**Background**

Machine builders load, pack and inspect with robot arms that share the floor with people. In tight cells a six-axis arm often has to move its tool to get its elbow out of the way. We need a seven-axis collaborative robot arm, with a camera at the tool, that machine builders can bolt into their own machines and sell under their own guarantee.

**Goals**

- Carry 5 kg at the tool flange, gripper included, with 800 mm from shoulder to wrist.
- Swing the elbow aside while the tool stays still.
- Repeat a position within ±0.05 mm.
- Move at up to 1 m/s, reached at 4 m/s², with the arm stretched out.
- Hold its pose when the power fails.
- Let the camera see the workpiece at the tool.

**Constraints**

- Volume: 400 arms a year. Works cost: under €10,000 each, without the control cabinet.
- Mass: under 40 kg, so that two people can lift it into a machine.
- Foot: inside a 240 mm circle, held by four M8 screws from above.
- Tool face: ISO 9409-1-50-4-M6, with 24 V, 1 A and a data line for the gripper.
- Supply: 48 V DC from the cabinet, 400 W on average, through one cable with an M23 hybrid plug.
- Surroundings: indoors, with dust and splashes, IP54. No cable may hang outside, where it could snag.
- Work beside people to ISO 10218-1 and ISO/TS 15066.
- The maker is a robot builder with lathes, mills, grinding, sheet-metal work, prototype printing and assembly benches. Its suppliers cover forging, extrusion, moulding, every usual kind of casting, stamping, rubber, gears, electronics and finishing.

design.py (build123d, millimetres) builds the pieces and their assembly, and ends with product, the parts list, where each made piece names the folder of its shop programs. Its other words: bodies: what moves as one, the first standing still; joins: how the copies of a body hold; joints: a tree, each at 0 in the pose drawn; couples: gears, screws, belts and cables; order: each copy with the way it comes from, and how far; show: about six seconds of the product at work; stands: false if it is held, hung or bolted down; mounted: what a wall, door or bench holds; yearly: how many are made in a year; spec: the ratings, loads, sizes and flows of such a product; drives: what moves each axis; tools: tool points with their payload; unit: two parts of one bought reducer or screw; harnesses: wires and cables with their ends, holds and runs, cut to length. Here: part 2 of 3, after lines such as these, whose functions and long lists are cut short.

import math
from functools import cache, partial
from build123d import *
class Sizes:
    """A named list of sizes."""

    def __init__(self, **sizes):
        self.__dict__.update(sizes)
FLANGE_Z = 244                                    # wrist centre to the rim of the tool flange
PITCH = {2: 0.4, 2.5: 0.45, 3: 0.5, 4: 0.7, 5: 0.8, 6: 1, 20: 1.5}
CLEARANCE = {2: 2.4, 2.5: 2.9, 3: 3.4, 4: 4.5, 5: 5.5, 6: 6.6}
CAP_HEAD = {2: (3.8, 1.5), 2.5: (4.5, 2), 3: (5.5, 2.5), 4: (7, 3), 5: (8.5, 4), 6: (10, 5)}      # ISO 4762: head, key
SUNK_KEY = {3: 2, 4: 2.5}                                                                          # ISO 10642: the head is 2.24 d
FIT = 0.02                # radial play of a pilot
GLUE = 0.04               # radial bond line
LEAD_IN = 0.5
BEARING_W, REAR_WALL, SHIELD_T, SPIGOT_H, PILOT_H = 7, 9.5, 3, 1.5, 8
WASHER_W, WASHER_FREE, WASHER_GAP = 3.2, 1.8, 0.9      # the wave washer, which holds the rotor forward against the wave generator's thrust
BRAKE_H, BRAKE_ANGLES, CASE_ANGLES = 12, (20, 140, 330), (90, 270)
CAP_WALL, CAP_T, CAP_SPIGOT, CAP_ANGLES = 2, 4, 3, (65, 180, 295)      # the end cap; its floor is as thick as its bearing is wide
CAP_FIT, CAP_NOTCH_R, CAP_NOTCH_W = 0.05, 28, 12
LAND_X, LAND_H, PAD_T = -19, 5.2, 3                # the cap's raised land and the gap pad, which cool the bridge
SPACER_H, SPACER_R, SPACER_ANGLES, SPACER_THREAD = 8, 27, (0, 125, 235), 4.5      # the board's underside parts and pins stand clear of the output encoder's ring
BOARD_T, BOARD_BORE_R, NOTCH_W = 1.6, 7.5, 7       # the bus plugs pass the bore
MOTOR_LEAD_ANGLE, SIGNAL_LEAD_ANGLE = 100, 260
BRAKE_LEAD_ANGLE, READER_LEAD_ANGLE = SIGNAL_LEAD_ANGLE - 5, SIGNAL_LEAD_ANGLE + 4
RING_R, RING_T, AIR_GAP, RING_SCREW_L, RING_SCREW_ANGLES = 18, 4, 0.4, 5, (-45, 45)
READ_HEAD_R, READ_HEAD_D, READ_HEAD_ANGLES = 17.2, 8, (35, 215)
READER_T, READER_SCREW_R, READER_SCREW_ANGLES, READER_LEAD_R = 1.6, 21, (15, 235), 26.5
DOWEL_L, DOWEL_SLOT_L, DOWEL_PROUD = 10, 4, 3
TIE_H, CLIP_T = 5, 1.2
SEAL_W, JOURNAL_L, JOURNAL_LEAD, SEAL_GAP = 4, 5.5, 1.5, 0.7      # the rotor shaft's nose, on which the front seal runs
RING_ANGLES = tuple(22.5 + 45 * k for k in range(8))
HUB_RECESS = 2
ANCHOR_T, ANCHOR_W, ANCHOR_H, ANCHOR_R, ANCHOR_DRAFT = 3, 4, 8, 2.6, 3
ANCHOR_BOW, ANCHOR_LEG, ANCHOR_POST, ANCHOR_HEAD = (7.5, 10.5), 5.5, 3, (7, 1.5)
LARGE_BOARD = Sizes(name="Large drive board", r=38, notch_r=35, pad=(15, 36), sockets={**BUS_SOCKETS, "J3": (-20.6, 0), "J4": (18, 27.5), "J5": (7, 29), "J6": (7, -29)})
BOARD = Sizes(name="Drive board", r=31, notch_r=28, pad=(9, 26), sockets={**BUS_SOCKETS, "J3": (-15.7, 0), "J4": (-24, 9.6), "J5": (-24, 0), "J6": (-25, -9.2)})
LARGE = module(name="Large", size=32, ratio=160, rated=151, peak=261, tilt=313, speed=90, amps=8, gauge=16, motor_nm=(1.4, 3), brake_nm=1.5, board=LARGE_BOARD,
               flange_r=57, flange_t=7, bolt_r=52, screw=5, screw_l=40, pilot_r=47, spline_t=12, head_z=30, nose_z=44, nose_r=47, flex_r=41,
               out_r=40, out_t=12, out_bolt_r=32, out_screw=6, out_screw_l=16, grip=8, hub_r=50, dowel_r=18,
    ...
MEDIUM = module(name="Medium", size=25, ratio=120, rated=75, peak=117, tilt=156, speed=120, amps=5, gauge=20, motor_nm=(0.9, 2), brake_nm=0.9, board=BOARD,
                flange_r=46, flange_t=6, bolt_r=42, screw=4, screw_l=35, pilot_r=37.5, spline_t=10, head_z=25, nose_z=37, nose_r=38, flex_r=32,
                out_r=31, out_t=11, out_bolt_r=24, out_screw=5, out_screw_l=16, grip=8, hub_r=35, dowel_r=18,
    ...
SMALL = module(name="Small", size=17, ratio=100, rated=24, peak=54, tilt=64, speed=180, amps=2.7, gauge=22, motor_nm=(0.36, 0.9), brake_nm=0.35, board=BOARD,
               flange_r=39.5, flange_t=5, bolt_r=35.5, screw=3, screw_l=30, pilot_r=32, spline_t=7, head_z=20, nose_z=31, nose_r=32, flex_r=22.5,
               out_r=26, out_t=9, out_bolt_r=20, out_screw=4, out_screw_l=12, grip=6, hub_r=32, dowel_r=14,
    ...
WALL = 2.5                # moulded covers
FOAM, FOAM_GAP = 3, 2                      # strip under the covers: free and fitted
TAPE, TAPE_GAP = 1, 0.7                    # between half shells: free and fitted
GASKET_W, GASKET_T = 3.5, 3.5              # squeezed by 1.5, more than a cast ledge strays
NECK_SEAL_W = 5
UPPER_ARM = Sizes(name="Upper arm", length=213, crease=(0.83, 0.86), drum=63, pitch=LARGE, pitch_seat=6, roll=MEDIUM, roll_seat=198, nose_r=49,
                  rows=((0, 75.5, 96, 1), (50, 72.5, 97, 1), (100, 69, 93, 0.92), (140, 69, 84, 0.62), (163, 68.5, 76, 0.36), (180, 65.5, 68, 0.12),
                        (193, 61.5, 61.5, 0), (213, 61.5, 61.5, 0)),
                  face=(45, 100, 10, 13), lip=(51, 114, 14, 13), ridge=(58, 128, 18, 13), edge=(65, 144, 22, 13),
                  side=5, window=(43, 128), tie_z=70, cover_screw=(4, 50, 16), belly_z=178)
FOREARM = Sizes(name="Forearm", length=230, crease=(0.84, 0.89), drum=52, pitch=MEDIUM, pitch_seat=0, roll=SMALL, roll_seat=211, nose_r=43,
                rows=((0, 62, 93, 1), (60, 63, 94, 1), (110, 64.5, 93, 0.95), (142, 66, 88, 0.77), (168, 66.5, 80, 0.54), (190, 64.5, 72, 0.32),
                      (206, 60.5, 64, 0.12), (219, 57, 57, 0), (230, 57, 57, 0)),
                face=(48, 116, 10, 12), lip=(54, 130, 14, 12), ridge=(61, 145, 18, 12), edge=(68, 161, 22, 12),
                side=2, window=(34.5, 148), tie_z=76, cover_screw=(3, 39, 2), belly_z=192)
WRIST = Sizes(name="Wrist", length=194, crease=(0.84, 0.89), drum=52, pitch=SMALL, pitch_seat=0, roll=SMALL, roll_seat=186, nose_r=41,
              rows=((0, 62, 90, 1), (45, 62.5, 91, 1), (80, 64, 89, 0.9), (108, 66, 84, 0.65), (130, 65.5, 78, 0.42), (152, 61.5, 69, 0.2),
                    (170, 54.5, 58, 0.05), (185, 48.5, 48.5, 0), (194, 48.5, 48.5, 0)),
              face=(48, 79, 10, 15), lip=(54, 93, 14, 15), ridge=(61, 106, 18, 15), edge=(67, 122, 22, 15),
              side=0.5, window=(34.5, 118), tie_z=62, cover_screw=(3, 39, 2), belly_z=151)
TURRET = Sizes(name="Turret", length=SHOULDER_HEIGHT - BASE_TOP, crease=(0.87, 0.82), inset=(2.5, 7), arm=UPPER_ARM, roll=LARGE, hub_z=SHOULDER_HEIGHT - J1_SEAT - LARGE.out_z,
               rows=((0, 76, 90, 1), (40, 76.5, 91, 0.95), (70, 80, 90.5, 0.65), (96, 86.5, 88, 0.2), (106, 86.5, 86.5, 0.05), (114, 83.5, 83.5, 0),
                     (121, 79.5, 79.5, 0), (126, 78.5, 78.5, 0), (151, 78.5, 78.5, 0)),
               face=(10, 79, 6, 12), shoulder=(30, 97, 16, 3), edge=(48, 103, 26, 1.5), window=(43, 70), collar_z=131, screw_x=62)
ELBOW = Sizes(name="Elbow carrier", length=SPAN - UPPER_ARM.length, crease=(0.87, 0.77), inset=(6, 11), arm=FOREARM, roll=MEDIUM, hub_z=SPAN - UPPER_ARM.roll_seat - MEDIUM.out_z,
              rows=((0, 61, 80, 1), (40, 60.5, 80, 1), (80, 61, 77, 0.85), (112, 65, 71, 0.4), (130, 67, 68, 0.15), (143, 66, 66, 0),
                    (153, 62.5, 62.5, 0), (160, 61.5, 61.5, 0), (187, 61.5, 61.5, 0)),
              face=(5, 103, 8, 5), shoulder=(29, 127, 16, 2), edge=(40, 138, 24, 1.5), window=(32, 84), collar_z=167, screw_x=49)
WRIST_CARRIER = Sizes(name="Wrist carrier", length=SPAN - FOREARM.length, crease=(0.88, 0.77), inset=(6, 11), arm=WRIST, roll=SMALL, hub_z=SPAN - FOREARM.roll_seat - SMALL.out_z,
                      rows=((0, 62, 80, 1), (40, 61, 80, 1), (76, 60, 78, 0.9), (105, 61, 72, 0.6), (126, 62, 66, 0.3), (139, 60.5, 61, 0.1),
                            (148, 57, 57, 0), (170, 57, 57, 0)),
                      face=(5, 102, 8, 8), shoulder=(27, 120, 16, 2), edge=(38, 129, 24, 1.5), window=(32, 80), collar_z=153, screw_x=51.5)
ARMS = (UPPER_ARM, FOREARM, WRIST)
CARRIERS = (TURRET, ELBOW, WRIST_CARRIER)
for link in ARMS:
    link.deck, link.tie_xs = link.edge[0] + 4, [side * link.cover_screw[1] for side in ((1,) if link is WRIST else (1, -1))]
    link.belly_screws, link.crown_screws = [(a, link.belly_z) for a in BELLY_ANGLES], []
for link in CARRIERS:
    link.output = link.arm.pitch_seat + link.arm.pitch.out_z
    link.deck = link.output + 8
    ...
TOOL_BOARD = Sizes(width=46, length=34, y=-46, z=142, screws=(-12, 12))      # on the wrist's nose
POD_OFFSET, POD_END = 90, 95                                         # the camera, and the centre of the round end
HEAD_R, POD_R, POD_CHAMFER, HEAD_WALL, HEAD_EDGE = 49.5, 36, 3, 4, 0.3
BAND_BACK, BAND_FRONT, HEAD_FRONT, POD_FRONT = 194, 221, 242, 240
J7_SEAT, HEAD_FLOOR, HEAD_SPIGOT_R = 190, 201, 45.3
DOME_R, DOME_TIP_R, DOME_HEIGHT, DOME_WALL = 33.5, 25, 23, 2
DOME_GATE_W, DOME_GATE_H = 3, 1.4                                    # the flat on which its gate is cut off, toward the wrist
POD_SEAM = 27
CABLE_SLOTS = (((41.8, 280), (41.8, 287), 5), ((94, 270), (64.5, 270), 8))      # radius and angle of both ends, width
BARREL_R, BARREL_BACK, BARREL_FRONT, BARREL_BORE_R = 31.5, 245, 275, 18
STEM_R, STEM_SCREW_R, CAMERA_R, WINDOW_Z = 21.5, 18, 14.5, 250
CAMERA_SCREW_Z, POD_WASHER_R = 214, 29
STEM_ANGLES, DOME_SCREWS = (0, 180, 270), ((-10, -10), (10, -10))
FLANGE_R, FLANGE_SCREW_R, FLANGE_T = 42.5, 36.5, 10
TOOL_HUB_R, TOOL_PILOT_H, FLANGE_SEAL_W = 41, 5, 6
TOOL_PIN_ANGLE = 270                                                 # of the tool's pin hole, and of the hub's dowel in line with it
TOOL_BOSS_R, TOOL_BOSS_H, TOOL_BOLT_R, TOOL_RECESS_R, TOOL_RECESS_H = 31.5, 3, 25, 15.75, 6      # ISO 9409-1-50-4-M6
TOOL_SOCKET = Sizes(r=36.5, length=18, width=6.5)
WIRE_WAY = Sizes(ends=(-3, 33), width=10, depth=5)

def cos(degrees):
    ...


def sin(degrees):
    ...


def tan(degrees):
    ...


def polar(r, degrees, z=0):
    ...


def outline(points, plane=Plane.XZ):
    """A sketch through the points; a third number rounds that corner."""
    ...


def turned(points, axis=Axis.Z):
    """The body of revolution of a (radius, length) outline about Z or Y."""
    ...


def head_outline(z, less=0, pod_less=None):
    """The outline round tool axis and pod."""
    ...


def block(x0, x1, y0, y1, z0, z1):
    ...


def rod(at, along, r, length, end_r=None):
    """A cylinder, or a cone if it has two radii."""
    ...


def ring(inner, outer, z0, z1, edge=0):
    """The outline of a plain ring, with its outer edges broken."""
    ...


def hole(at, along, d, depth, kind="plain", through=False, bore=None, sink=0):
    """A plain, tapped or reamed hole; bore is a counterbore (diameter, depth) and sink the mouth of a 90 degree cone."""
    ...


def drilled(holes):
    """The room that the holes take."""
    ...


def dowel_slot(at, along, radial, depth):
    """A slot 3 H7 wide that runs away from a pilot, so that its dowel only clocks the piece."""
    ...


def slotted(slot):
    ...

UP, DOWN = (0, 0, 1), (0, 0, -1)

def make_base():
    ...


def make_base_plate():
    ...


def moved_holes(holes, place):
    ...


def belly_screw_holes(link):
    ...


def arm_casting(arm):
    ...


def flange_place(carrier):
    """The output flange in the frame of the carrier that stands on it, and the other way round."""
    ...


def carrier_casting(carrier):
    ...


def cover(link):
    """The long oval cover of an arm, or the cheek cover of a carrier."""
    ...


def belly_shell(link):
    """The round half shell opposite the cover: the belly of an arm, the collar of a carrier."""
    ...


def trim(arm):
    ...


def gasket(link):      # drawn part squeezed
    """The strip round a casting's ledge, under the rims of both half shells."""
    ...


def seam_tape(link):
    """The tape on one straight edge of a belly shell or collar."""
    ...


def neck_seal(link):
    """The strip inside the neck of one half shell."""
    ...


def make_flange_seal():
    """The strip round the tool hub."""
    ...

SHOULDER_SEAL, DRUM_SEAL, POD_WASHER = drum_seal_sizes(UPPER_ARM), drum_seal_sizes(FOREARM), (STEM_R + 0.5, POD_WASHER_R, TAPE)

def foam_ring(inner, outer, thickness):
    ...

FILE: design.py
# ================================================================ joint modules: made pieces
def housing_outline(m):
    bore, pilot, lip = m.stator_r + GLUE, m.pilot_r - FIT, m.floor_z - BEARING_W - WASHER_GAP
    spigot, shoulder = m.case_r - CAP_WALL - CAP_FIT, m.back_z + CAP_SPIGOT
    return [(bore + LEAD_IN, m.flange_t), (m.flange_r - 0.5, m.flange_t), (m.flange_r, m.flange_t - 0.5), (m.flange_r, 0.5), (m.flange_r - 0.5, 0), (pilot, 0),
            (pilot, -PILOT_H), (m.case_r, -PILOT_H - 1), (m.case_r, shoulder), (spigot, shoulder), (spigot, m.back_z + LEAD_IN), (spigot - LEAD_IN, m.back_z),
            (m.bearing_r - 2, m.back_z), (m.bearing_r - 2.5, m.back_z + 0.5), (m.bearing_r - 2.5, lip), (m.bearing_r + 0.005, lip), (m.bearing_r + 0.005, m.floor_z - LEAD_IN),
            (m.bearing_r + LEAD_IN, m.floor_z), (m.stator_r - 1, m.floor_z), (m.stator_r - 1, m.stator_back + 3), (bore, m.stator_back + 3), (bore, m.flange_t - LEAD_IN)]


def flange_holes(m, top, depth, angles):
    return [hole(polar(m.bolt_r, a, top), DOWN, CLEARANCE[m.screw], depth, through=True) for a in angles]


def housing_holes(m):
    wall = m.floor_z - m.back_z
    return Sizes(front=[*flange_holes(m, m.flange_t, m.flange_t, RING_ANGLES),
                        *(hole(polar(m.bolt_r, a, m.flange_t), DOWN, m.screw, m.flange_t, "tapped", through=True) for a in CASE_ANGLES)],
                 back=[*(hole(polar(m.brake_screw_r, a, m.back_z), UP, 3, wall, "tapped", through=True) for a in BRAKE_ANGLES),
                       *(hole(polar(m.cap_screw_r, a, m.back_z), UP, 3, 6.5, "tapped") for a in CAP_ANGLES),
                       hole(polar(m.lead_r, MOTOR_LEAD_ANGLE, m.back_z), UP, 6, wall, through=True)])


def housing_slot(m):
    return dowel_slot((m.bolt_r, 0, m.flange_t), DOWN, (1, 0, 0), m.flange_t)


def motor_housing(m):
    holes = housing_holes(m)
    with BuildPart() as housing:
        revolve(outline(housing_outline(m)), Axis.Z)
        add(drilled(holes.front + holes.back), mode=Mode.SUBTRACT)
        add(slotted(housing_slot(m)), mode=Mode.SUBTRACT)
    return housing.part


def shield_outline(m):
    top, spigot, hub, seat = m.spline_z + SPIGOT_H, m.flex_r + 3 - FIT, m.bearing_r + 3, m.bearing_z + BEARING_W
    return [(m.seal_r + LEAD_IN, top), (spigot - LEAD_IN, top), (spigot, top - LEAD_IN), (spigot, m.spline_z), (m.flange_r - 0.3, m.spline_z), (m.flange_r, m.spline_z - 0.3),
            (m.flange_r, m.flange_t + 0.3), (m.flange_r - 0.3, m.flange_t), (m.stator_r + FIT, m.flange_t), (m.stator_r + FIT, m.flange_t - 2),
            (m.stator_r - LEAD_IN, m.flange_t - 2.5), (hub, m.flange_t - 2.5), (hub, m.bearing_z + 0.5), (hub - 0.5, m.bearing_z), (m.bearing_r + LEAD_IN, m.bearing_z),
            (m.bearing_r + 0.005, m.bearing_z + LEAD_IN), (m.bearing_r + 0.005, seat), (m.shaft_r + 2.5, seat), (m.shaft_r + 2.5, top - 5), (m.seal_r, top - 5),
            (m.seal_r, top - LEAD_IN)]


def shield_holes(m):
    return flange_holes(m, m.spline_z, SHIELD_T, RING_ANGLES + CASE_ANGLES)


def bearing_shield(m):
    with BuildPart() as shield:
        revolve(outline(shield_outline(m)), Axis.Z)
        add(drilled(shield_holes(m)), mode=Mode.SUBTRACT)
    return shield.part


def shaft_outline(m, stock=0):
    """From the front: seal journal, cam seat, seal and bearing seat (k5), collar, rotor seat, bearing seat, seat of the brake hub and the encoder ring.
    The journal lies inside the flat, so it is round all the way and the wave generator passes over it."""
    bore, seat, rotor, collar = m.tube.way, m.shaft_r + 0.005 + stock, m.rotor_seat_r - GLUE, m.rotor_seat_r + 0.8
    cam, journal = m.end_r + stock, m.journal_r + stock
    return [(bore, m.shaft_front), (m.journal_r - LEAD_IN, m.shaft_front), (journal, m.shaft_front - JOURNAL_LEAD * (1 + stock / LEAD_IN)), (journal, m.journal_z),
            (cam - 0.3, m.journal_z), (cam, m.journal_z - 0.5), (cam, m.cam_z), (seat - 0.2, m.cam_z), (seat, m.cam_z - 0.6),
            (seat, m.bearing_z), (rotor, m.bearing_z), (collar, m.bearing_z - 1), (collar, m.stator_front - 2.8), (collar - 0.2, m.stator_front - 3), (rotor, m.stator_front - 3),
            (rotor, m.floor_z + LEAD_IN), (rotor - LEAD_IN, m.floor_z), (seat, m.floor_z), (seat, m.back_z - 0.4), (seat - 0.2, m.back_z - 1), (m.end_r, m.back_z - 1),
            (m.end_r, m.shaft_back + 0.3), (m.end_r - 0.3, m.shaft_back), (bore, m.shaft_back)]


def clip_groove(m):
    """The flanks of the groove for a DIN 471 circlip."""
    return m.ring_z, m.ring_z + CLIP_T + 0.1


def rotor_shaft(m):
    with BuildPart() as shaft:
        revolve(outline(shaft_outline(m)), Axis.Z)
        revolve(outline(ring(m.groove_r, m.shaft_r, *clip_groove(m))), Axis.Z, mode=Mode.SUBTRACT)
        add([block(m.flat_r, 20, -10, 10, m.cam_z, 50), block(m.flat_r, 20, -10, 10, m.shaft_back, m.back_z - 1)], mode=Mode.SUBTRACT)
    return shaft.part


def tube_outline(m):
    """Flared at both ends for the wires; the bearing and the output encoder's ring sit on the step at the rear."""
    r, seat, bore = m.tube.r, m.tube.seat, m.tube.bore
    return [(bore + 0.6, m.tube_front), (r - 0.3, m.tube_front), (r, m.tube_front - 0.3), (r, m.cap_floor + 0.05), (r - 0.05, m.cap_floor), (seat, m.cap_floor),
            (seat, m.tube_back + 0.3), (seat - 0.3, m.tube_back), (bore + 0.4, m.tube_back), (bore, m.tube_back + 1), (bore, m.tube_front - 1.5)]


def cable_tube(m):
    with BuildPart() as tube:
        revolve(outline(tube_outline(m)), Axis.Z)
    return tube.part


def cap_outline(m):
    """As turned, before all but the land is milled down. The pilot and the bearing's seat (N6) are bored in one chucking."""
    rim, land, bore, seat = m.back_z + CAP_SPIGOT, m.cap_back - LAND_H, m.case_r - CAP_WALL, m.tube.bearing_r - 0.005
    return [(bore + LEAD_IN, rim), (m.case_r - 0.3, rim), (m.case_r, rim - 0.3), (m.case_r, land + 0.3), (m.case_r - 0.3, land), (seat + 0.6, land), (seat + 0.3, land + 0.3),
            (seat + 0.3, m.cap_back), (seat, m.cap_back + 0.3), (seat, m.cap_floor), (bore, m.cap_floor), (bore, rim - LEAD_IN)]


def cap_holes(m):
    lands = [LAND_H * (m.cap_screw_r * cos(a) < LAND_X) for a in CAP_ANGLES]
    return [*(hole(polar(m.cap_screw_r, a, m.cap_back - land), UP, CLEARANCE[3], CAP_T + land, through=True, bore=(6, 1 + land)) for a, land in zip(CAP_ANGLES, lands)),
            *(hole(polar(SPACER_R, a, m.cap_back), UP, 2.5, CAP_T, "tapped", through=True) for a in SPACER_ANGLES),
            *(hole(polar(READER_SCREW_R, a, m.cap_back), UP, 2, CAP_T, "tapped", through=True) for a in READER_SCREW_ANGLES),
            *(hole(polar(READ_HEAD_R, a, m.cap_back), UP, READ_HEAD_D, CAP_T, through=True) for a in READ_HEAD_ANGLES)]


def lead_notches(inner, outer, width):
    """The two ways of a module's own leads, open at the rim."""
    with BuildSketch() as notches:
        for a in (MOTOR_LEAD_ANGLE, SIGNAL_LEAD_ANGLE):
            SlotCenterPoint(polar(outer, a)[:2], polar(inner, a)[:2], width)
    return notches.sketch


def end_cap(m):
    """Covers the brake, carries the cable tube's bearing, the read heads and the drive board, and leads the bridge's heat to the motor housing."""
    with BuildPart() as cap:
        revolve(outline(cap_outline(m)), Axis.Z)
        add(block(LAND_X, 60, -60, 60, m.board_z, m.cap_back), mode=Mode.SUBTRACT)
        extrude(Pos(0, 0, m.cap_back) * lead_notches(CAP_NOTCH_R, m.case_r, CAP_NOTCH_W), amount=2 * CAP_T, mode=Mode.SUBTRACT)
        add(drilled(cap_holes(m)), mode=Mode.SUBTRACT)
    return cap.part


def hub_outline(m, r, outside):
    """z = 0 is the reducer's output face."""
    pilot, bore = m.out_r + FIT, m.tube.bore + 2
    return [(bore + 2, m.hub_t), (r - 0.8, m.hub_t), (r, m.hub_t - 0.8), *outside, (pilot + LEAD_IN, -HUB_RECESS), (pilot, LEAD_IN - HUB_RECESS), (pilot, 0),
            (bore + 0.5, 0), (bore, 0.5), (bore, m.hub_t - 5)]


def hub_holes(m):
    sunk = (CAP_HEAD[m.out_screw][0] + 1, m.out_screw)
    return [hole(polar(m.out_bolt_r, a, m.hub_t), DOWN, CLEARANCE[m.out_screw], m.hub_t, through=True, bore=sunk) for a in RING_ANGLES]


def hub_slot(m):
    return dowel_slot((m.dowel_r, 0, m.hub_t), DOWN, (1, 0, 0), m.hub_t)


def output_flange_outline(m):
    """The pilot for the carrier, the brim on which it stands, and the skirt whose underside is square to the screws."""
    b, pilot = m.brim, m.hub_r - FIT
    under = lambda r: round(b.seat[1] + (r - b.seat[0]) * tan(b.lean), 2)
    bottom, level, inside = under(b.skirt_r + 1.5), -HUB_RECESS, []
    for r, z in (*b.steps, (b.skirt_r, bottom + 0.3)):
        inside, level = [(r, z), (r, level), *inside], z
    edge = [(b.r, under(b.r)), (b.skirt_r + 1.5, bottom)] if b.lean else [(b.r, bottom + 0.5), (b.r - 0.5, bottom)]
    return hub_outline(m, pilot, [(pilot, b.z), (b.r - 0.3, b.z), (b.r, b.z - 0.3), *edge, (b.skirt_r + 0.3, bottom), *inside])


def brim_holes(m):
    """For the screws that hold a carrier. At J3 and J5 they lean outward, so that a straight driver passes the arm below."""
    b = m.brim
    length = (b.z - b.seat[1]) / cos(b.lean)
    return [hole(polar(b.seat[0], a, b.seat[1]), polar(-sin(b.lean), a, cos(b.lean)), CLEARANCE[b.screw], length + (1 if b.lean else 2), through=True) for a in RING_ANGLES]


def output_flange_holes(carrier):
    m = carrier.roll
    return Sizes(top=[*hub_holes(m), hole((m.brim.dowel_r, 0, m.brim.z), DOWN, 3, 8, "reamed", through=True)], brim=brim_holes(m),
                 collar=moved_holes(belly_screw_holes(carrier), flange_place(carrier)) if carrier.collar_z > carrier.foot_z else [])


def output_flange(carrier):
    holes = output_flange_holes(carrier)
    with BuildPart() as flange:
        revolve(outline(output_flange_outline(carrier.roll)), Axis.Z)
        add(drilled(holes.top + holes.brim + holes.collar), mode=Mode.SUBTRACT)
        add(slotted(hub_slot(carrier.roll)), mode=Mode.SUBTRACT)
    return flange.part


def tool_hub_outline():
    rim = TOOL_HUB_R - FIT
    return hub_outline(SMALL, rim, [(rim, 0.5 - HUB_RECESS), (rim - 0.5, -HUB_RECESS)])


def tool_hub_holes():
    return [*hub_holes(SMALL), *(hole(polar(FLANGE_SCREW_R, a, SMALL.hub_t), DOWN, 4, 8, "tapped") for a in RING_ANGLES),
            hole(polar(FLANGE_SCREW_R, TOOL_PIN_ANGLE, SMALL.hub_t), DOWN, 3, DOWEL_L - DOWEL_PROUD, "reamed")]


def make_tool_hub():
    with BuildPart() as hub:
        revolve(outline(tool_hub_outline()), Axis.Z)
        add(drilled(tool_hub_holes()), mode=Mode.SUBTRACT)
        add(slotted(hub_slot(SMALL)), mode=Mode.SUBTRACT)
    return hub.part


def drive_board(sizes):
    """Its top looks away from the module, so the module's angles run the other way round."""
    with BuildPart() as board:
        with BuildSketch():
            Circle(sizes.r)
            Circle(BOARD_BORE_R, mode=Mode.SUBTRACT)
            add(lead_notches(sizes.notch_r, sizes.r, NOTCH_W), mode=Mode.SUBTRACT)
            with Locations(*[polar(SPACER_R, -a) for a in SPACER_ANGLES]):
                Circle(1.35, mode=Mode.SUBTRACT)
        extrude(amount=BOARD_T)
    return board.part


def make_tool_board():
    with BuildPart() as board:
        with BuildSketch():
            RectangleRounded(TOOL_BOARD.width, TOOL_BOARD.length, 3)
            with Locations(*[(0, y) for y in TOOL_BOARD.screws]):
                Circle(1.35, mode=Mode.SUBTRACT)
        extrude(amount=BOARD_T)
    return board.part


def anchor_post(across, z0, z1):
    """A length of the anchor's post, which thins toward its top."""
    x, half = -ANCHOR_R - ANCHOR_POST / 2, lambda z: ANCHOR_POST / 2 - (z - ANCHOR_T) * tan(ANCHOR_DRAFT)
    with BuildPart() as post:
        extrude(outline([(x - half(z0), z0), (x + half(z0), z0), (x + half(z1), z1), (x - half(z1), z1)]), amount=across / 2, both=True)
    return post.part


def make_cable_anchor():
    """A bow on two of the board's screws, with a post beside the axis to which the bus is tied; the post's head keeps the tie on."""
    (inner, outer), tip, legs = ANCHOR_BOW, SPACER_R + ANCHOR_LEG / 2 + 0.5, SPACER_ANGLES[1:]
    across, neck = ANCHOR_HEAD[0], ANCHOR_H - ANCHOR_HEAD[1]
    with BuildPart() as anchor:
        with BuildSketch():
            Circle(outer)
            Polygon((0, 0), polar(tip, legs[0])[:2], polar(tip, legs[1])[:2], align=None, mode=Mode.INTERSECT)
            with Locations(*[Location(polar((inner - 1 + tip) / 2, a), a) for a in legs]):
                RectangleRounded(tip - inner + 1, ANCHOR_LEG, 1.5)
            Circle(inner, mode=Mode.SUBTRACT)
            with Locations((-(ANCHOR_R + inner + 2) / 2, 0)):
                Rectangle(inner + 2 - ANCHOR_R, ANCHOR_W)
            with Locations(*[polar(SPACER_R, a) for a in legs]):
                Circle(CLEARANCE[2.5] / 2, mode=Mode.SUBTRACT)
        extrude(amount=ANCHOR_T)
        add([anchor_post(ANCHOR_W, ANCHOR_T, neck), anchor_post(across, neck, ANCHOR_H)])
    return anchor.part


# ================================================================ joint modules: bought pieces
# Reducers, motors, brakes and encoders have the outside sizes of their class, with bores and holes as ordered
def plain(points, holes=()):
    with BuildPart() as piece:
        revolve(outline(points), Axis.Z)
        if holes:
            add(drilled(holes), mode=Mode.SUBTRACT)
    return piece.part


def keyed(m, points, z0, z1):
    """A ring whose bore has the flat of the rotor shaft."""
    with BuildPart() as piece:
        revolve(outline(points), Axis.Z)
        add(block(m.flat_r + FIT, m.end_r + 0.5, -4.2, 4.2, z0, z1))
    return piece.part


def circular_spline(m):
    return plain([(m.flex_r + 3, m.spline_z), (m.flange_r, m.spline_z), (m.flange_r, m.ring_z), (m.flex_r + 0.2, m.ring_z), (m.flex_r + 0.2, m.spline_z + 2),
                  (m.flex_r + 3, m.spline_z + 2)], flange_holes(m, m.ring_z, m.spline_t, RING_ANGLES + CASE_ANGLES))


def flexspline(m):
    """Its boss is sealed to the output ring, and has a neck with the seat (H8) of the front seal."""
    mouth, neck, floor, seat = m.spline_z + 2.2, m.seal_z - SEAL_W, m.seal_z, m.front_seal_r
    boss = max(m.flex_r * 0.6, seat + 3)
    return plain([(m.flex_r - 0.8, mouth), (m.flex_r, mouth), (m.flex_r, m.cup_z - 1), (boss, m.cup_z - 1), (boss, m.cup_z), (m.journal_r + 1, m.cup_z),
                  (m.journal_r + 1, floor), (seat, floor), (seat, neck + LEAD_IN), (seat + 0.3, neck), (seat + 2, neck), (seat + 2, floor - 0.5), (boss, floor - 0.5),
                  (boss, m.cup_z - 1.8), (m.flex_r - 0.8, m.cup_z - 1.8)])


def wave_generator(m):
    """A light press fit; the circlip lies in a recess of its front."""
    bore, recess, front = m.end_r - 0.005, m.end_r + 6, m.ring_z + 2
    return keyed(m, [*ring(bore, m.flex_r - 0.9, m.cam_z, front, 0.5)[:-1], (recess, front), (recess, m.ring_z), (bore, m.ring_z)], m.cam_z, m.ring_z)


def circlip(m):      # at its mean width and without its lugs
    with BuildPart() as clip:
        revolve(outline(ring(m.groove_r, m.groove_r + m.end_r / 5, 0, CLIP_T), Plane.XZ.rotated((0, 0, 10))), Axis.Z, 340)
    return clip.part


def roller_outer_ring(m):
    room = max(m.flex_r, m.out_r) + 1.5
    return plain([(room, m.ring_z), (m.flange_r, m.ring_z), (m.flange_r, m.head_z), (m.nose_r, m.head_z), (m.nose_r, m.nose_z - 0.5), (m.nose_r - 0.5, m.nose_z),
                  (m.out_r + 0.05, m.nose_z), (m.out_r + 0.05, m.cup_z), (room, m.cup_z)], flange_holes(m, m.head_z, m.head_z - m.ring_z, RING_ANGLES + CASE_ANGLES))


def output_threads(m):
    """Blind, so that the grease stays in."""
    return [hole(polar(m.out_bolt_r, a, m.out_z), DOWN, m.out_screw, m.out_t - 1.5) for a in RING_ANGLES]


def roller_inner_ring(m):
    return plain([(m.tube.r + FIT + LEAD_IN, m.cup_z), (m.out_r, m.cup_z), (m.out_r, m.out_z - 0.4), (m.out_r - 0.4, m.out_z), (m.tube.r + 1, m.out_z),
                  (m.tube.r - 0.8, m.tube_front), (m.tube.r + FIT, m.tube_front), (m.tube.r + FIT, m.cup_z + LEAD_IN)],
                 [*output_threads(m), hole(polar(m.dowel_r, 0, m.out_z), DOWN, 3, DOWEL_L - DOWEL_PROUD)])


def stator(m):
    """The laminated core between its two potted winding heads."""
    bore, head = m.rotor_r + 0.5, m.stator_r - 1.5
    return plain([(bore, m.stator_back), (head, m.stator_back), (head, m.stator_back + 3), (m.stator_r, m.stator_back + 3), (m.stator_r, m.stator_front - 3),
                  (head, m.stator_front - 3), (head, m.stator_front), (bore, m.stator_front)])


def rotor(m):
    return plain(ring(m.rotor_seat_r, m.rotor_r, m.stator_back + 3, m.stator_front - 3))


def brake(m):
    """Spring-applied: the coil body, with the friction disc in a slot near its mounting face and a groove for the motor's leads."""
    bore, slot = m.end_r + 3, m.brake_screw_r - 3.5
    screws = [hole(polar(m.brake_screw_r, a, m.brake_z), UP, CLEARANCE[3], BRAKE_H, through=True, bore=(6, BRAKE_H - 6)) for a in BRAKE_ANGLES]
    with BuildPart() as body:
        revolve(outline([(bore, m.brake_z), (m.brake_r, m.brake_z), (m.brake_r, m.back_z), (bore, m.back_z), (bore, m.back_z - 2), (slot, m.back_z - 2),
                         (slot, m.back_z - 4.4), (bore, m.back_z - 4.4)]), Axis.Z)
        with BuildSketch(Plane.XY.offset(m.brake_z)):
            SlotCenterPoint(polar(m.lead_r + 6, MOTOR_LEAD_ANGLE)[:2], polar(m.lead_r, MOTOR_LEAD_ANGLE)[:2], 6.5)
        extrude(amount=BRAKE_H, mode=Mode.SUBTRACT)
        add(drilled(screws), mode=Mode.SUBTRACT)
    return body.part


def brake_disc(m):
    """Its hub slides onto the shaft's flat, between a shoulder and the encoder ring; the lining floats on the hub's splines."""
    bore, hub, rim, top, bottom = m.end_r + FIT, m.end_r + 2.7, m.brake_screw_r - 4, m.back_z - 1, m.shaft_back + RING_T
    return keyed(m, [(bore, bottom), (hub, bottom), (hub, m.back_z - 4.2), (rim, m.back_z - 4.2), (rim, m.back_z - 2.2), (hub, m.back_z - 2.2), (hub, top), (bore, top)],
                 bottom, top)


def ring_threads(bore, angles):
    return [hole(polar(RING_R, a, RING_T / 2), polar(-1, a), 2.5, RING_R - bore, "tapped", through=True) for a in angles]


def motor_encoder_ring(m):
    """Its track is on the face toward the end cap, and its set screw bears on the shaft's flat."""
    return plain(ring(m.end_r + FIT / 2, RING_R, 0, RING_T), ring_threads(m.end_r, [0]))


def output_encoder_ring(m):
    """Its nose holds the bearing against the tube's shoulder, and so sets the air gap."""
    bore, nose = m.tube.seat + FIT / 2, m.tube.seat + 0.9
    return plain([(bore, 0), (RING_R, 0), (RING_R, RING_T), (nose, RING_T), (nose, RING_T + AIR_GAP), (bore, RING_T + AIR_GAP)], ring_threads(m.tube.seat, RING_SCREW_ANGLES))


def make_encoder_reader():
    """A bow inside the end cap's floor, which is at z = 0. Its two heads stand opposite each other, so that run-out cancels; each reads both rings."""
    with BuildPart() as reader:
        revolve(outline(ring(RING_R + 0.7, READER_SCREW_R + 3, 0, READER_T), Plane.XZ.rotated((0, 0, READ_HEAD_ANGLES[1] - 12))), Axis.Z, 204)
        add(Rot(0, 0, READER_LEAD_ANGLE) * block(READER_SCREW_R, READER_LEAD_R + 1.5, -3, 3, 0, READER_T))
        add([rod(polar(READ_HEAD_R, a), DOWN, READ_HEAD_D / 2 - 0.1, CAP_T) for a in READ_HEAD_ANGLES])
        add([rod(polar(READER_SCREW_R, a), UP, 1.1, READER_T) for a in READER_SCREW_ANGLES], mode=Mode.SUBTRACT)
    return reader.part


def gap_pad(sizes):      # drawn at its free thickness
    with BuildPart() as pad:
        Box(*sizes.pad, PAD_T, align=(Align.MAX, Align.CENTER, Align.MAX))
    return pad.part


def ball_track(r, width=BEARING_W, depth=0.8):
    return [(r, width / 2 - 1), (r - depth, width / 2 - 0.5), (r - depth, width / 2 + 0.5), (r, width / 2 + 1)]


def bearing_inner(m):
    corners = ring(m.shaft_r, m.shaft_r + 1.9, 0, BEARING_W)
    return plain([*corners[:2], *ball_track(m.shaft_r + 1.9), *corners[2:]])


def bearing_outer(m):
    """With the row of balls as a rib."""
    return plain([*ring(m.shaft_r + 1.95, m.bearing_r, 0, BEARING_W, 0.3), *ball_track(m.shaft_r + 1.95)[::-1]])


def tube_bearing_inner(m):
    corners = ring(m.tube.seat, m.tube.seat + 1.1, 0, CAP_T)
    return plain([*corners[:2], *ball_track(m.tube.seat + 1.1, CAP_T, 0.4), *corners[2:]])


def tube_bearing_outer(m):
    return plain([*ring(m.tube.seat + 1.15, m.tube.bearing_r, 0, CAP_T, 0.2), *ball_track(m.tube.seat + 1.15, CAP_T, 0.4)[::-1]])


def wave_washer(m):      # drawn flat at its fitted height
    return plain(ring(m.bearing_r - 0.3 - WASHER_W, m.bearing_r - 0.3, 0, WASHER_GAP))


def shaft_seal(shaft, seat):
    """Its lip looks to +Z, toward the grease. One behind the wave generator shuts off the motor, one before it the hollow shaft."""
    return plain([(shaft + 0.8, 0), (seat + FIT, 0), (seat + FIT, SEAL_W), (seat - 1, SEAL_W), (seat - 1, 1), (shaft + 1.4, 1), (shaft + 1, SEAL_W - 0.5), (shaft - 0.2, SEAL_W - 1)])


# ================================================================ head
def on_pod(x, y, z):
    return (x, y - POD_OFFSET, z)


def frame_holes():
    m, floor, back = SMALL, HEAD_FLOOR - BAND_BACK, WRIST.roll_seat
    return [*(hole(polar(m.bolt_r, a, back), UP, CLEARANCE[m.screw], J7_SEAT - back, through=True) for a in (*RING_ANGLES, *(a - 90 for a in CASE_ANGLES))),
            hole(polar(m.bolt_r, -90, back), UP, 3, J7_SEAT - back, "reamed", through=True),
            *(hole(on_pod(*polar(STEM_SCREW_R, a, BAND_BACK)), UP, CLEARANCE[3], floor, through=True, bore=(6.5, 3)) for a in STEM_ANGLES),
            *(hole(on_pod(x, y, BAND_BACK), UP, 3, floor, "tapped", through=True) for x, y in DOME_SCREWS)]


def make_head_frame():
    back = WRIST.roll_seat
    with BuildPart() as frame:
        loft([head_outline(BAND_BACK, 1, POD_CHAMFER), head_outline(BAND_BACK + POD_CHAMFER + 1, -POD_CHAMFER, -1)], ruled=True)
        extrude(head_outline(BAND_BACK - 1), amount=20, mode=Mode.INTERSECT)
        extrude(head_outline(BAND_BACK + POD_CHAMFER + 1), amount=BAND_FRONT - BAND_BACK - POD_CHAMFER - 1)
        chamfer(frame.edges().group_by(Axis.Z)[-1], HEAD_EDGE)
        add(rod((0, 0, back), UP, HEAD_SPIGOT_R, BAND_BACK - back))
        extrude(head_outline(HEAD_FLOOR, HEAD_WALL), amount=BAND_FRONT - HEAD_FLOOR, mode=Mode.SUBTRACT)
        add([rod((0, 0, J7_SEAT), UP, SMALL.flange_r + 1, 20), rod((0, 0, back), UP, SMALL.pilot_r, 10)], mode=Mode.SUBTRACT)
        with BuildSketch(Plane.XY.offset(back)):      # ways of the camera cable
            for a, b, width in CABLE_SLOTS:
                SlotCenterPoint((Vector(polar(*a)) + Vector(polar(*b))) / 2, polar(*b), width)
        extrude(amount=HEAD_FLOOR - back, mode=Mode.SUBTRACT)
        add(drilled(frame_holes()), mode=Mode.SUBTRACT)
    return frame.part


def flange_ring_outline():
    bore, spigot, rim = FLANGE_R + 0.5, HEAD_R - HEAD_WALL - GLUE, HEAD_R - 1
    return [(bore + 0.3, HEAD_FRONT), (rim - 2, HEAD_FRONT), (rim - 0.6, HEAD_FRONT - 1.4), (rim, BAND_FRONT + 3), (rim, BAND_FRONT + 0.3), (rim - 0.3, BAND_FRONT), (spigot, BAND_FRONT),
            (spigot, BAND_FRONT - 4.5), (spigot - LEAD_IN, BAND_FRONT - 5), (bore + 1.2, BAND_FRONT - 5), (bore, BAND_FRONT - 2), (bore, HEAD_FRONT - 0.3)]


def make_flange_ring():
    with BuildPart() as piece:
        revolve(outline(flange_ring_outline()), Axis.Z)
    return piece.part


def pod_face_body(wall=0):
    with BuildPart() as body:
        extrude(head_outline(BAND_FRONT, 0.6 + wall), amount=POD_FRONT - BAND_FRONT - wall, taper=1.5)
        fillet(body.edges().group_by(Axis.Z)[-1], 3.2 - wall)
    return body.part

def pod_face_openings():
    """The hollow that clears the flange ring, the cut at the two seams, and the hole for the barrel's stem."""
    height = POD_FRONT - BAND_FRONT + 2
    seam = Pos(0, -POD_SEAM, BAND_FRONT) * Rot(1.5, 0, 0) * block(-60, 60, 0, 90, -5, height)
    return [rod((0, 0, BAND_FRONT - 1), UP, HEAD_R - 0.8, height, HEAD_R - 0.4), seam, rod(on_pod(0, 0, BAND_FRONT - 1), UP, STEM_R - 0.4, height, STEM_R + 0.2)]


def make_pod_face():
    with BuildPart() as face:
        add(pod_face_body())
        add([pod_face_body(WALL), *pod_face_openings()], mode=Mode.SUBTRACT)
    return face.part


def dome_body(wall=0):
    tip = BAND_BACK - DOME_HEIGHT + wall
    return turned([(0, BAND_BACK), (DOME_R - wall * 1.08, BAND_BACK), (DOME_TIP_R - wall * 0.68, tip, 6 - wall), (0, tip)])


def dome_bosses():
    recess = [(0, BAND_BACK), (1.7, BAND_BACK), (1.75, BAND_BACK - 2), (3.15, BAND_BACK - 2), (3.55, BAND_BACK - DOME_HEIGHT), (0, BAND_BACK - DOME_HEIGHT)]
    return ([rod((x, y, BAND_BACK), DOWN, 4.5, DOME_HEIGHT - 1, 5) for x, y in DOME_SCREWS], [Pos(x, y, 0) * turned(recess) for x, y in DOME_SCREWS])


def dome_gate(reach):
    return block(-DOME_GATE_W / 2, DOME_GATE_W / 2, DOME_R - 1, reach, BAND_BACK - DOME_GATE_H, BAND_BACK)


def make_pod_dome():
    bosses, recesses = dome_bosses()
    with BuildPart() as dome:
        add([dome_body(), dome_gate(DOME_R + 0.1)])
        add(dome_body(DOME_WALL), mode=Mode.SUBTRACT)
        add(bosses)
        add(recesses, mode=Mode.SUBTRACT)
    return dome.part


def barrel_outline():
    bore, shoulder = CAMERA_R + 0.05, POD_FRONT + TAPE_GAP
    return [(BARREL_BORE_R + 1, BARREL_FRONT), (BARREL_R - 5, BARREL_FRONT), (BARREL_R - 0.5, BARREL_FRONT - 3), (BARREL_R, BARREL_BACK), (BARREL_R + 1, shoulder + 1.5),
            (BARREL_R + 1, shoulder + 0.3), (BARREL_R + 0.7, shoulder), (STEM_R, shoulder), (STEM_R, HEAD_FLOOR + LEAD_IN), (STEM_R - LEAD_IN, HEAD_FLOOR),
            (bore + LEAD_IN, HEAD_FLOOR), (bore, HEAD_FLOOR + LEAD_IN), (bore, WINDOW_Z), (BARREL_BORE_R, WINDOW_Z), (BARREL_BORE_R, BARREL_FRONT - 1)]


def barrel_holes():
    return Sizes(back=[hole(polar(STEM_SCREW_R, a, HEAD_FLOOR), UP, 3, 7, "tapped") for a in STEM_ANGLES],
                 side=[hole(polar(STEM_R, 90, CAMERA_SCREW_Z), polar(-1, 90), 3, STEM_R - CAMERA_R, "tapped", through=True)])


def make_camera_barrel():
    holes = barrel_holes()
    with BuildPart() as barrel:
        revolve(outline(barrel_outline()), Axis.Z)
        add(drilled(holes.back + holes.side), mode=Mode.SUBTRACT)
    return barrel.part


def tool_flange_outline():
    """Its rear rim is the pilot on the tool hub, turned to H7/f7."""
    back, top, floor, pilot = FLANGE_Z - FLANGE_T, FLANGE_Z + TOOL_BOSS_H, FLANGE_Z + TOOL_BOSS_H - TOOL_RECESS_H, TOOL_HUB_R
    rim = back - TOOL_PILOT_H
    return [(0, floor), (TOOL_RECESS_R, floor), (TOOL_RECESS_R, top - LEAD_IN), (TOOL_RECESS_R + LEAD_IN, top), (TOOL_BOSS_R - 0.8, top), (TOOL_BOSS_R, top - 0.8),
            (TOOL_BOSS_R, FLANGE_Z), (FLANGE_R - 0.8, FLANGE_Z), (FLANGE_R, FLANGE_Z - 0.8), (FLANGE_R, rim), (pilot + 0.4, rim), (pilot, rim + 0.4), (pilot, back), (0, back)]


def tool_flange_holes():
    top, thick = FLANGE_Z + TOOL_BOSS_H, FLANGE_T + TOOL_BOSS_H
    return [*(hole(polar(FLANGE_SCREW_R, a, FLANGE_Z), DOWN, CLEARANCE[4], FLANGE_T, through=True, bore=(7.5, 4.5)) for a in RING_ANGLES),
            *(hole(polar(TOOL_BOLT_R, a, top), DOWN, 6, thick, "tapped", through=True) for a in (45, 135, 225, 315)),
            hole(polar(TOOL_BOLT_R, TOOL_PIN_ANGLE, top), DOWN, 6, 7, "reamed")]


def tool_flange_slot():
    """Takes the hub's dowel, so that the flange goes on one way only and comes back to J7's zero."""
    return dowel_slot(polar(FLANGE_SCREW_R, TOOL_PIN_ANGLE, FLANGE_Z - FLANGE_T), UP, polar(1, TOOL_PIN_ANGLE), DOWEL_PROUD + 1)


def make_tool_flange():
    back, socket = FLANGE_Z - FLANGE_T, TOOL_SOCKET
    with BuildPart() as flange:
        revolve(outline(tool_flange_outline()), Axis.Z)
        with BuildSketch(Plane.XY.offset(back)):
            with Locations((0, socket.r)):
                SlotOverall(socket.length, socket.width)
        extrude(amount=FLANGE_T, mode=Mode.SUBTRACT)
        with BuildSketch(Plane.XY.offset(back)):      # way of the tool's wires
            SlotCenterPoint((0, sum(WIRE_WAY.ends) / 2), (0, WIRE_WAY.ends[1]), WIRE_WAY.width)
        extrude(amount=WIRE_WAY.depth, mode=Mode.SUBTRACT)
        add(drilled(tool_flange_holes()), mode=Mode.SUBTRACT)
        add(slotted(tool_flange_slot()), mode=Mode.SUBTRACT)
    return flange.part


def make_tool_socket():
    with BuildPart() as socket:
        with BuildSketch():
            SlotOverall(TOOL_SOCKET.length - 0.1, TOOL_SOCKET.width - 0.1)
        extrude(amount=FLANGE_T - 0.5)
        with Locations(*[(x, 0, FLANGE_T - 0.5) for x in (-4.5, -1.5, 1.5, 4.5)]):
            Hole(0.8, 4)
    return socket.part


def make_camera():
    top = WINDOW_Z - 1
    return plain([(0, HEAD_FLOOR), (CAMERA_R, HEAD_FLOOR), (CAMERA_R, top - 16), (10, top - 16), (10, top - 6), (12.5, top - 6), (12.5, top), (10, top), (8, top - 2), (0, top - 2)])


def make_camera_window():      # bedded in silicone
    return plain(ring(0, BARREL_BORE_R - 0.1, WINDOW_Z, WINDOW_Z + 2, 0.3))


def make_inlet():
    """M23 receptacle with an M20 x 1.5 stem; z = 0 bears on the base."""
    return plain([(0, -16), (8, -16), (8, -8), (10, -8), (10, 0), (13.5, 0), (13.5, 4), (11.5, 4), (11.5, 20), (9.5, 20), (9.5, 6), (0, 6)])


# ================================================================ standard parts
def key_socket(size, top, depth):
    with BuildPart() as socket:
        with BuildSketch(Plane.XY.offset(top)):
            RegularPolygon(size / 2, 6, major_radius=False)
        extrude(amount=-depth)
    return socket.part


def make_screw(standard, d, length):
    r = d / 2
    shank = [(0, -length), (r * 0.77, -length), (r, 0.12 * d - length)]
    if standard == "ISO4762":
        head, key, top = CAP_HEAD[d][0] / 2, CAP_HEAD[d][1], d
        crown = [(r, 0), (head, 0), (head, 0.9 * d), (head * 0.9, d)]
    elif standard == "ISO7380":
        head, key, top = 0.95 * d, SUNK_KEY[d], 0.55 * d
        crown = [(r, 0), (head, 0), (head, 0.08 * d), (head * 0.9, 0.22 * d), (head * 0.45, top)]
    elif standard == "ISO10642":
        key, top, crown = SUNK_KEY[d], 0, [(r, -0.62 * d), (1.12 * d, 0)]
    else:
        key, top, crown = r, 0, [(r, 0)]
    with BuildPart() as screw:
        revolve(outline([*shank, *crown, (0, top)]), Axis.Z)
        add(key_socket(key, top, (0.55 if standard == "ISO4762" else 0.4) * d), mode=Mode.SUBTRACT)
    return screw.part


def make_dowel(length):
    return plain(ring(0, 1.5, 0, length, 0.3))


def make_spacer():
    """Hexagon spacer, M2.5 male below z = 0 and female at the top."""
    with BuildPart() as spacer:
        with BuildSketch():
            RegularPolygon(2, 6, major_radius=False)
        extrude(amount=SPACER_H)
        add(rod((0, 0, 0), DOWN, 1.25, CAP_T))
        add(rod((0, 0, SPACER_H), DOWN, 1.25, SPACER_THREAD), mode=Mode.SUBTRACT)
    return spacer.part


def make_tie_mount():
    """Screw-on saddle; the bundle lies along X, the tie passes under the bridge."""
    with BuildPart() as mount:
        add([block(-5, 12, -4.5, 4.5, 0, 2), block(4.5, 12, -4.5, 4.5, 0, TIE_H)])
        add([block(6.2, 10.3, -5, 5, 1.5, 3.3), rod((0, 0, 0), UP, 1.7, 2)], mode=Mode.SUBTRACT)
    return mount.part


# ================================================================ the pieces of each family
def make_turret():
    return carrier_casting(TURRET)


def make_turret_cover():
    return cover(TURRET)


def make_turret_collar():
    return belly_shell(TURRET)


def make_upper_arm():
    return arm_casting(UPPER_ARM)


def make_upper_arm_cover():
    return cover(UPPER_ARM)


def make_upper_arm_belly():
    return belly_shell(UPPER_ARM)


def make_upper_arm_trim():
    return trim(UPPER_ARM)


def make_elbow_carrier():
    return carrier_casting(ELBOW)


def make_elbow_carrier_cover():
    return cover(ELBOW)


def make_elbow_carrier_collar():
    return belly_shell(ELBOW)


def make_forearm():
    return arm_casting(FOREARM)


def make_forearm_cover():
    return cover(FOREARM)


def make_forearm_belly():
    return belly_shell(FOREARM)


def make_forearm_trim():
    return trim(FOREARM)


def make_wrist_carrier():
    return carrier_casting(WRIST_CARRIER)


def make_wrist_carrier_cover():
    return cover(WRIST_CARRIER)


def make_wrist_carrier_collar():
    return belly_shell(WRIST_CARRIER)


def make_wrist():
    return arm_casting(WRIST)


def make_wrist_cover():
    return cover(WRIST)


def make_wrist_belly():
    return belly_shell(WRIST)


def make_wrist_trim():
    return trim(WRIST)


def make_large_motor_housing():
    return motor_housing(LARGE)


def make_large_bearing_shield():
    return bearing_shield(LARGE)


def make_large_rotor_shaft():
    return rotor_shaft(LARGE)


def make_large_cable_tube():
    return cable_tube(LARGE)


def make_large_output_flange():
    return output_flange(TURRET)


def make_large_end_cap():
    return end_cap(LARGE)


def make_medium_motor_housing():
    return motor_housing(MEDIUM)


def make_medium_bearing_shield():
    return bearing_shield(MEDIUM)


def make_medium_rotor_shaft():
    return rotor_shaft(MEDIUM)


def make_medium_cable_tube():
    return cable_tube(MEDIUM)


def make_medium_output_flange():
    return output_flange(ELBOW)


def make_medium_end_cap():
    return end_cap(MEDIUM)


def make_small_motor_housing():
    return motor_housing(SMALL)


def make_small_bearing_shield():
    return bearing_shield(SMALL)


def make_small_rotor_shaft():
    return rotor_shaft(SMALL)


def make_small_cable_tube():
    return cable_tube(SMALL)


def make_small_output_flange():
    return output_flange(WRIST_CARRIER)


def make_small_end_cap():
    return end_cap(SMALL)


def make_large_drive_board():
    return drive_board(LARGE_BOARD)


def make_drive_board():
    return drive_board(BOARD)


def make_shoulder_seal():
    return foam_ring(*SHOULDER_SEAL)


def make_drum_seal():
    return foam_ring(*DRUM_SEAL)


def make_pod_washer():
    return foam_ring(*POD_WASHER)


# ================================================================ list of pieces
PIECES, SHAPES = {}, {}
WHITE, WHITE_PAINT, BLUE, BLUE_ANODISED = "#f4f4f2 plastic", "#f4f4f2 paint", "#3546b4 plastic", "#3546b4 anodised aluminium"
ALLOY, CAST_ALLOY = "aluminium 6061-T6", "aluminium A356"      # castings are solution treated and aged to T6
SEAL_FOAM = "foam"                                             # soft self-adhesive EPDM, faced with PTFE film where it slides


def made(name, shape, material, finish):
    PIECES[name], SHAPES[name] = {"folder": name.lower().replace(" ", "_"), "material": material, "finish": finish}, shape


def bought(name, shape, sold_as, material=None, finish=None, grams=None, threads=()):
    words = {"bought": sold_as, "material": material, "finish": finish, "grams": grams, "threads": list(threads)}
    PIECES[name], SHAPES[name] = {k: v for k, v in words.items() if v}, shape
    return name


def thread(d, start, end, male=False):
    return {"male": male, "d": d, "pitch": PITCH[d], "from": list(start), "to": list(end)}


def tapped(holes):
    return [thread(h.d, h.at, h.at + h.along * h.depth) for h in holes]


def screw(standard, d, length):
    # Cap screws are grade 12.9 and, like set screws, go in with thread locker; screws through plastics have a nylon patch
    kind = {"ISO4762": "Cap", "ISO7380": "Button", "ISO10642": "Countersunk", "ISO4026": "Set"}[standard]
    return bought(f"{kind} screw M{d}x{length}", partial(make_screw, standard, d, length), f"{standard} M{d}x{length}",
                  finish="stainless steel" if kind in ("Button", "Countersunk") else None)


made("Base", make_base, CAST_ALLOY, WHITE_PAINT)
made("Turret", make_turret, CAST_ALLOY, WHITE_PAINT)
made("Turret cover", make_turret_cover, "PC-ABS", WHITE)
made("Turret collar", make_turret_collar, "PC-ABS", WHITE)
made("Upper arm", make_upper_arm, CAST_ALLOY, WHITE_PAINT)
made("Upper arm cover", make_upper_arm_cover, "PC-ABS", WHITE)
made("Upper arm belly", make_upper_arm_belly, "PC-ABS", WHITE)
made("Upper arm trim", make_upper_arm_trim, "TPU", BLUE)
made("Elbow carrier", make_elbow_carrier, CAST_ALLOY, WHITE_PAINT)
made("Elbow carrier cover", make_elbow_carrier_cover, "PC-ABS", WHITE)
made("Elbow carrier collar", make_elbow_carrier_collar, "PC-ABS", WHITE)
made("Forearm", make_forearm, CAST_ALLOY, WHITE_PAINT)
made("Forearm cover", make_forearm_cover, "PC-ABS", WHITE)
made("Forearm belly", make_forearm_belly, "PC-ABS", WHITE)
made("Forearm trim", make_forearm_trim, "TPU", BLUE)
made("Wrist carrier", make_wrist_carrier, CAST_ALLOY, WHITE_PAINT)
made("Wrist carrier cover", make_wrist_carrier_cover, "PC-ABS", WHITE)
made("Wrist carrier collar", make_wrist_carrier_collar, "PC-ABS", WHITE)
made("Wrist", make_wrist, CAST_ALLOY, WHITE_PAINT)
made("Wrist cover", make_wrist_cover, "PC-ABS", WHITE)
made("Wrist belly", make_wrist_belly, "PC-ABS", WHITE)
made("Wrist trim", make_wrist_trim, "TPU", BLUE)
made("Large motor housing", make_large_motor_housing, ALLOY, "black anodised aluminium")
made("Large bearing shield", make_large_bearing_shield, ALLOY, "black anodised aluminium")
made("Large rotor shaft", make_large_rotor_shaft, "alloy steel 42CrMo4", "steel")
made("Large cable tube", make_large_cable_tube, ALLOY, "aluminium")
made("Large end cap", make_large_end_cap, ALLOY, "black anodised aluminium")
made("Large output flange", make_large_output_flange, "aluminium 7075-T6", "anodised aluminium")
made("Medium motor housing", make_medium_motor_housing, ALLOY, "black anodised aluminium")
made("Medium bearing shield", make_medium_bearing_shield, ALLOY, "black anodised aluminium")
made("Medium rotor shaft", make_medium_rotor_shaft, "alloy steel 42CrMo4", "steel")
made("Medium cable tube", make_medium_cable_tube, ALLOY, "aluminium")
made("Medium end cap", make_medium_end_cap, ALLOY, "black anodised aluminium")
made("Medium output flange", make_medium_output_flange, "aluminium 7075-T6", "anodised aluminium")
made("Small motor housing", make_small_motor_housing, ALLOY, "black anodised aluminium")
made("Small bearing shield", make_small_bearing_shield, ALLOY, "black anodised aluminium")
made("Small rotor shaft", make_small_rotor_shaft, "alloy steel 42CrMo4", "steel")
made("Small cable tube", make_small_cable_tube, ALLOY, "aluminium")
made("Small end cap", make_small_end_cap, ALLOY, "black anodised aluminium")
made("Small output flange", make_small_output_flange, "aluminium 7075-T6", "anodised aluminium")
made("Shoulder seal", make_shoulder_seal, SEAL_FOAM, "black rubber")
made("Drum seal", make_drum_seal, SEAL_FOAM, "black rubber")
made("Pod washer", make_pod_washer, SEAL_FOAM, "black rubber")
made("Base plate", make_base_plate, "aluminium 5052-H32", "aluminium")
made("Large drive board", make_large_drive_board, "FR4", "green")
made("Drive board", make_drive_board, "FR4", "green")
made("Tool board", make_tool_board, "FR4", "green")
made("Cable anchor", make_cable_anchor, "PA6-GF30", "black plastic")
made("Head frame", make_head_frame, ALLOY, BLUE_ANODISED)
made("Flange ring", make_flange_ring, ALLOY, WHITE_PAINT)
made("Pod face", make_pod_face, "PC-ABS", WHITE)
made("Pod dome", make_pod_dome, "PC-ABS", WHITE)
made("Camera barrel", make_camera_barrel, ALLOY, "#a9a9ab anodised aluminium")
made("Tool hub", make_tool_hub, "aluminium 7075-T6", "anodised aluminium")
made("Tool flange", make_tool_flange, "aluminium 7075-T6", BLUE_ANODISED)
for m in (LARGE, MEDIUM, SMALL):
    reducer = f"strain wave reducer size {m.size}, {m.ratio}:1, hollow, with sealed crossed roller output bearing for a tilt of {m.tilt} N m"
    motor = f"frameless servo motor {2 * m.stator_r:g} x {m.stator_h}, 48 V, {m.motor_nm[0]} N m at {m.amps} A, {m.motor_nm[1]} N m peak, 3000 rpm, with thermistor"
    holding = f"spring-applied brake {2 * m.brake_r} x {BRAKE_H}, {m.brake_nm} N m, 48 V 2 W with its economiser, 0.2 A to lift"
    bought(f"{m.name} circular spline", partial(circular_spline, m), reducer, "ductile iron", "blackened steel", m.grams.spline)
    bought(f"{m.name} flexspline", partial(flexspline, m), reducer, "alloy steel 42CrMo4", "steel", m.grams.cup)
    bought(f"{m.name} wave generator", partial(wave_generator, m), reducer, "bearing steel 100Cr6", "steel", m.grams.cam)
    bought(f"{m.name} crossed roller outer ring", partial(roller_outer_ring, m), reducer, "bearing steel 100Cr6", "steel", m.grams.outer)
    bought(f"{m.name} crossed roller inner ring", partial(roller_inner_ring, m), reducer, "bearing steel 100Cr6", "steel", m.grams.inner, tapped(output_threads(m)))
    bought(f"{m.name} stator", partial(stator, m), motor, "electrical steel M270-35A", "copper", m.grams.stator)
    bought(f"{m.name} rotor", partial(rotor, m), motor, "steel C45", "nickel", m.grams.rotor)
    bought(f"{m.name} brake", partial(brake, m), holding, "steel C45", "blackened steel", m.grams.brake)
    bought(f"{m.name} brake disc", partial(brake_disc, m), holding, "steel C45", "steel", m.grams.disc)
for m in (LARGE, SMALL):
    bought(f"Bearing {m.bearing} inner ring", partial(bearing_inner, m), f"BEARING {m.bearing}")
    bought(f"Bearing {m.bearing} outer ring", partial(bearing_outer, m), f"BEARING {m.bearing}")
    bought(f"Wave washer {m.bearing}", partial(wave_washer, m),
           f"wave spring washer for a {2 * m.bearing_r:g} mm bearing, 3 waves, {m.washer[0]} thick, {WASHER_FREE} free, {m.washer[1]} N at {WASHER_GAP} fitted", "spring steel", "blackened steel", 1)
    thin = f"thin-section ball bearing {m.tube.bearing} ZZ, {2 * m.tube.seat:g} x {2 * m.tube.bearing_r:g} x {CAP_T}"
    bought(f"Bearing {m.tube.bearing} inner ring", partial(tube_bearing_inner, m), thin, "bearing steel 100Cr6", "steel", 1.5)
    bought(f"Bearing {m.tube.bearing} outer ring", partial(tube_bearing_outer, m), thin, "bearing steel 100Cr6", "steel", 2.5)
    bought(f"Circlip {2 * m.end_r:g}", partial(circlip, m), f"circlip DIN 471, {2 * m.end_r:g} x {CLIP_T}", "spring steel", "blackened steel", 1.5)
    PIECES[f"Circlip {2 * m.end_r:g}"]["flexible"] = True
    bought(f"Gap pad {m.board.pad[0]}", partial(gap_pad, m.board), f"soft self-adhesive thermal gap pad {m.board.pad[0]} x {m.board.pad[1]} x {PAD_T}, 5 W/m K", "rubber", "grey rubber")
    for inner, outer in ((m.shaft_r, m.seal_r), (m.journal_r, m.front_seal_r)):
        bought(f"Shaft seal {2 * inner:g}", partial(shaft_seal, inner, outer), f"radial shaft seal {2 * inner:g} x {2 * outer} x {SEAL_W}", "rubber NBR", "black rubber", 2)
    bought(f"Motor encoder ring {2 * m.shaft_r:g}", partial(motor_encoder_ring, m), f"axial magnetic encoder ring on a hub, {2 * RING_R} x {2 * m.end_r:g} x {RING_T}", ALLOY,
           "dark grey paint", 10, tapped(ring_threads(m.end_r, [0])))
    bought(f"Output encoder ring {2 * m.tube.r:.0f}", partial(output_encoder_ring, m), f"axial magnetic encoder ring on a hub, {2 * RING_R} x {2 * m.tube.seat:g} x {RING_T}", ALLOY,
           "dark grey paint", 12, tapped(ring_threads(m.tube.seat, RING_SCREW_ANGLES)))
for link in (*ARMS, *CARRIERS):
    bought(f"{link.name} gasket", partial(gasket, link), f"self-adhesive EPDM foam strip {GASKET_W} x {GASKET_T}, cut for the {link.name.lower()}", SEAL_FOAM, "black rubber")
    bought(f"{link.name} seam tape", partial(seam_tape, link), f"self-adhesive EPDM foam tape 2 x {TAPE}, cut for the {link.name.lower()}", SEAL_FOAM, "grey rubber")
for link in (*CARRIERS, WRIST):
    kind = f"EPDM foam tape {NECK_SEAL_W} x {TAPE}" if link is WRIST else f"PTFE-faced foam strip {NECK_SEAL_W} x {FOAM}"
    bought(f"{link.name} neck seal", partial(neck_seal, link), f"self-adhesive {kind}, cut for the {link.name.lower()}", SEAL_FOAM, "black rubber")
bought("Flange seal", make_flange_seal, f"self-adhesive PTFE-faced foam strip {FLANGE_SEAL_W} x {FOAM}", SEAL_FOAM, "black rubber")
bought("Encoder reader", make_encoder_reader, "absolute encoder reader for two rings, with two opposed heads, 19 bit, SPI, 3.3 V", "PBT-GF30", "black plastic", 3)
bought("Board spacer", make_spacer, f"hexagon spacer M2.5 x {SPACER_H}, male and female", "brass C360", "brass", 1,
       [thread(2.5, (0, 0, 0), (0, 0, -CAP_T), male=True), thread(2.5, (0, 0, SPACER_H), (0, 0, SPACER_H - SPACER_THREAD))])
bought("Dowel", partial(make_dowel, DOWEL_L), f"ISO2338 3x{DOWEL_L}")
bought("Tie mount", make_tie_mount, "screw-on cable tie mount, M3", "PA6", "white plastic", 1)
bought("Inlet", make_inlet, "M23 hybrid receptacle with wires: 4 contacts of 28 A, 6 for signals, 1 coaxial and earth, M20 x 1.5", "brass C360", "nickel", 55, [thread(20, (0, 0, 0), (0, 0, -8), male=True)])
bought("Camera", make_camera, "cylindrical camera 29 mm with lens and lead, GMSL2 with power over coax, 12 V 2 W", ALLOY, "black paint", 55)
bought("Camera window", make_camera_window, "coated glass window 36 x 2", "glass", "#50545a glass", 5)
bought("Tool socket", make_tool_socket, "flush oblong 4-pole socket 18 x 6.5, 24 V 1 A", "PBT-GF30", "black plastic", 2)

# ================================================================ where the pieces go, and in what order
# Service: a link's cover comes off after the collar or dome over its neck. A pitch joint's board then lies open, and that of J1 lies behind
# the base plate; those of J3, J5 and J7 are changed with their module on the bench. Every plug of the bus passes the cable tubes
# (11.5 across its corners, in bores of 13 and 15): once it is unplugged and drawn back, eight screws part the arm at any joint.
# A module comes apart from the rear, by screws alone: board, output ring, end cap, motor ring, brake. The reducer then draws off
# forward with its tube, and the wave generator comes off behind its circlip.
BODIES = ("base", "turret", "upper arm", "elbow carrier", "forearm", "wrist carrier", "wrist", "tool")
LINK = [Location()]
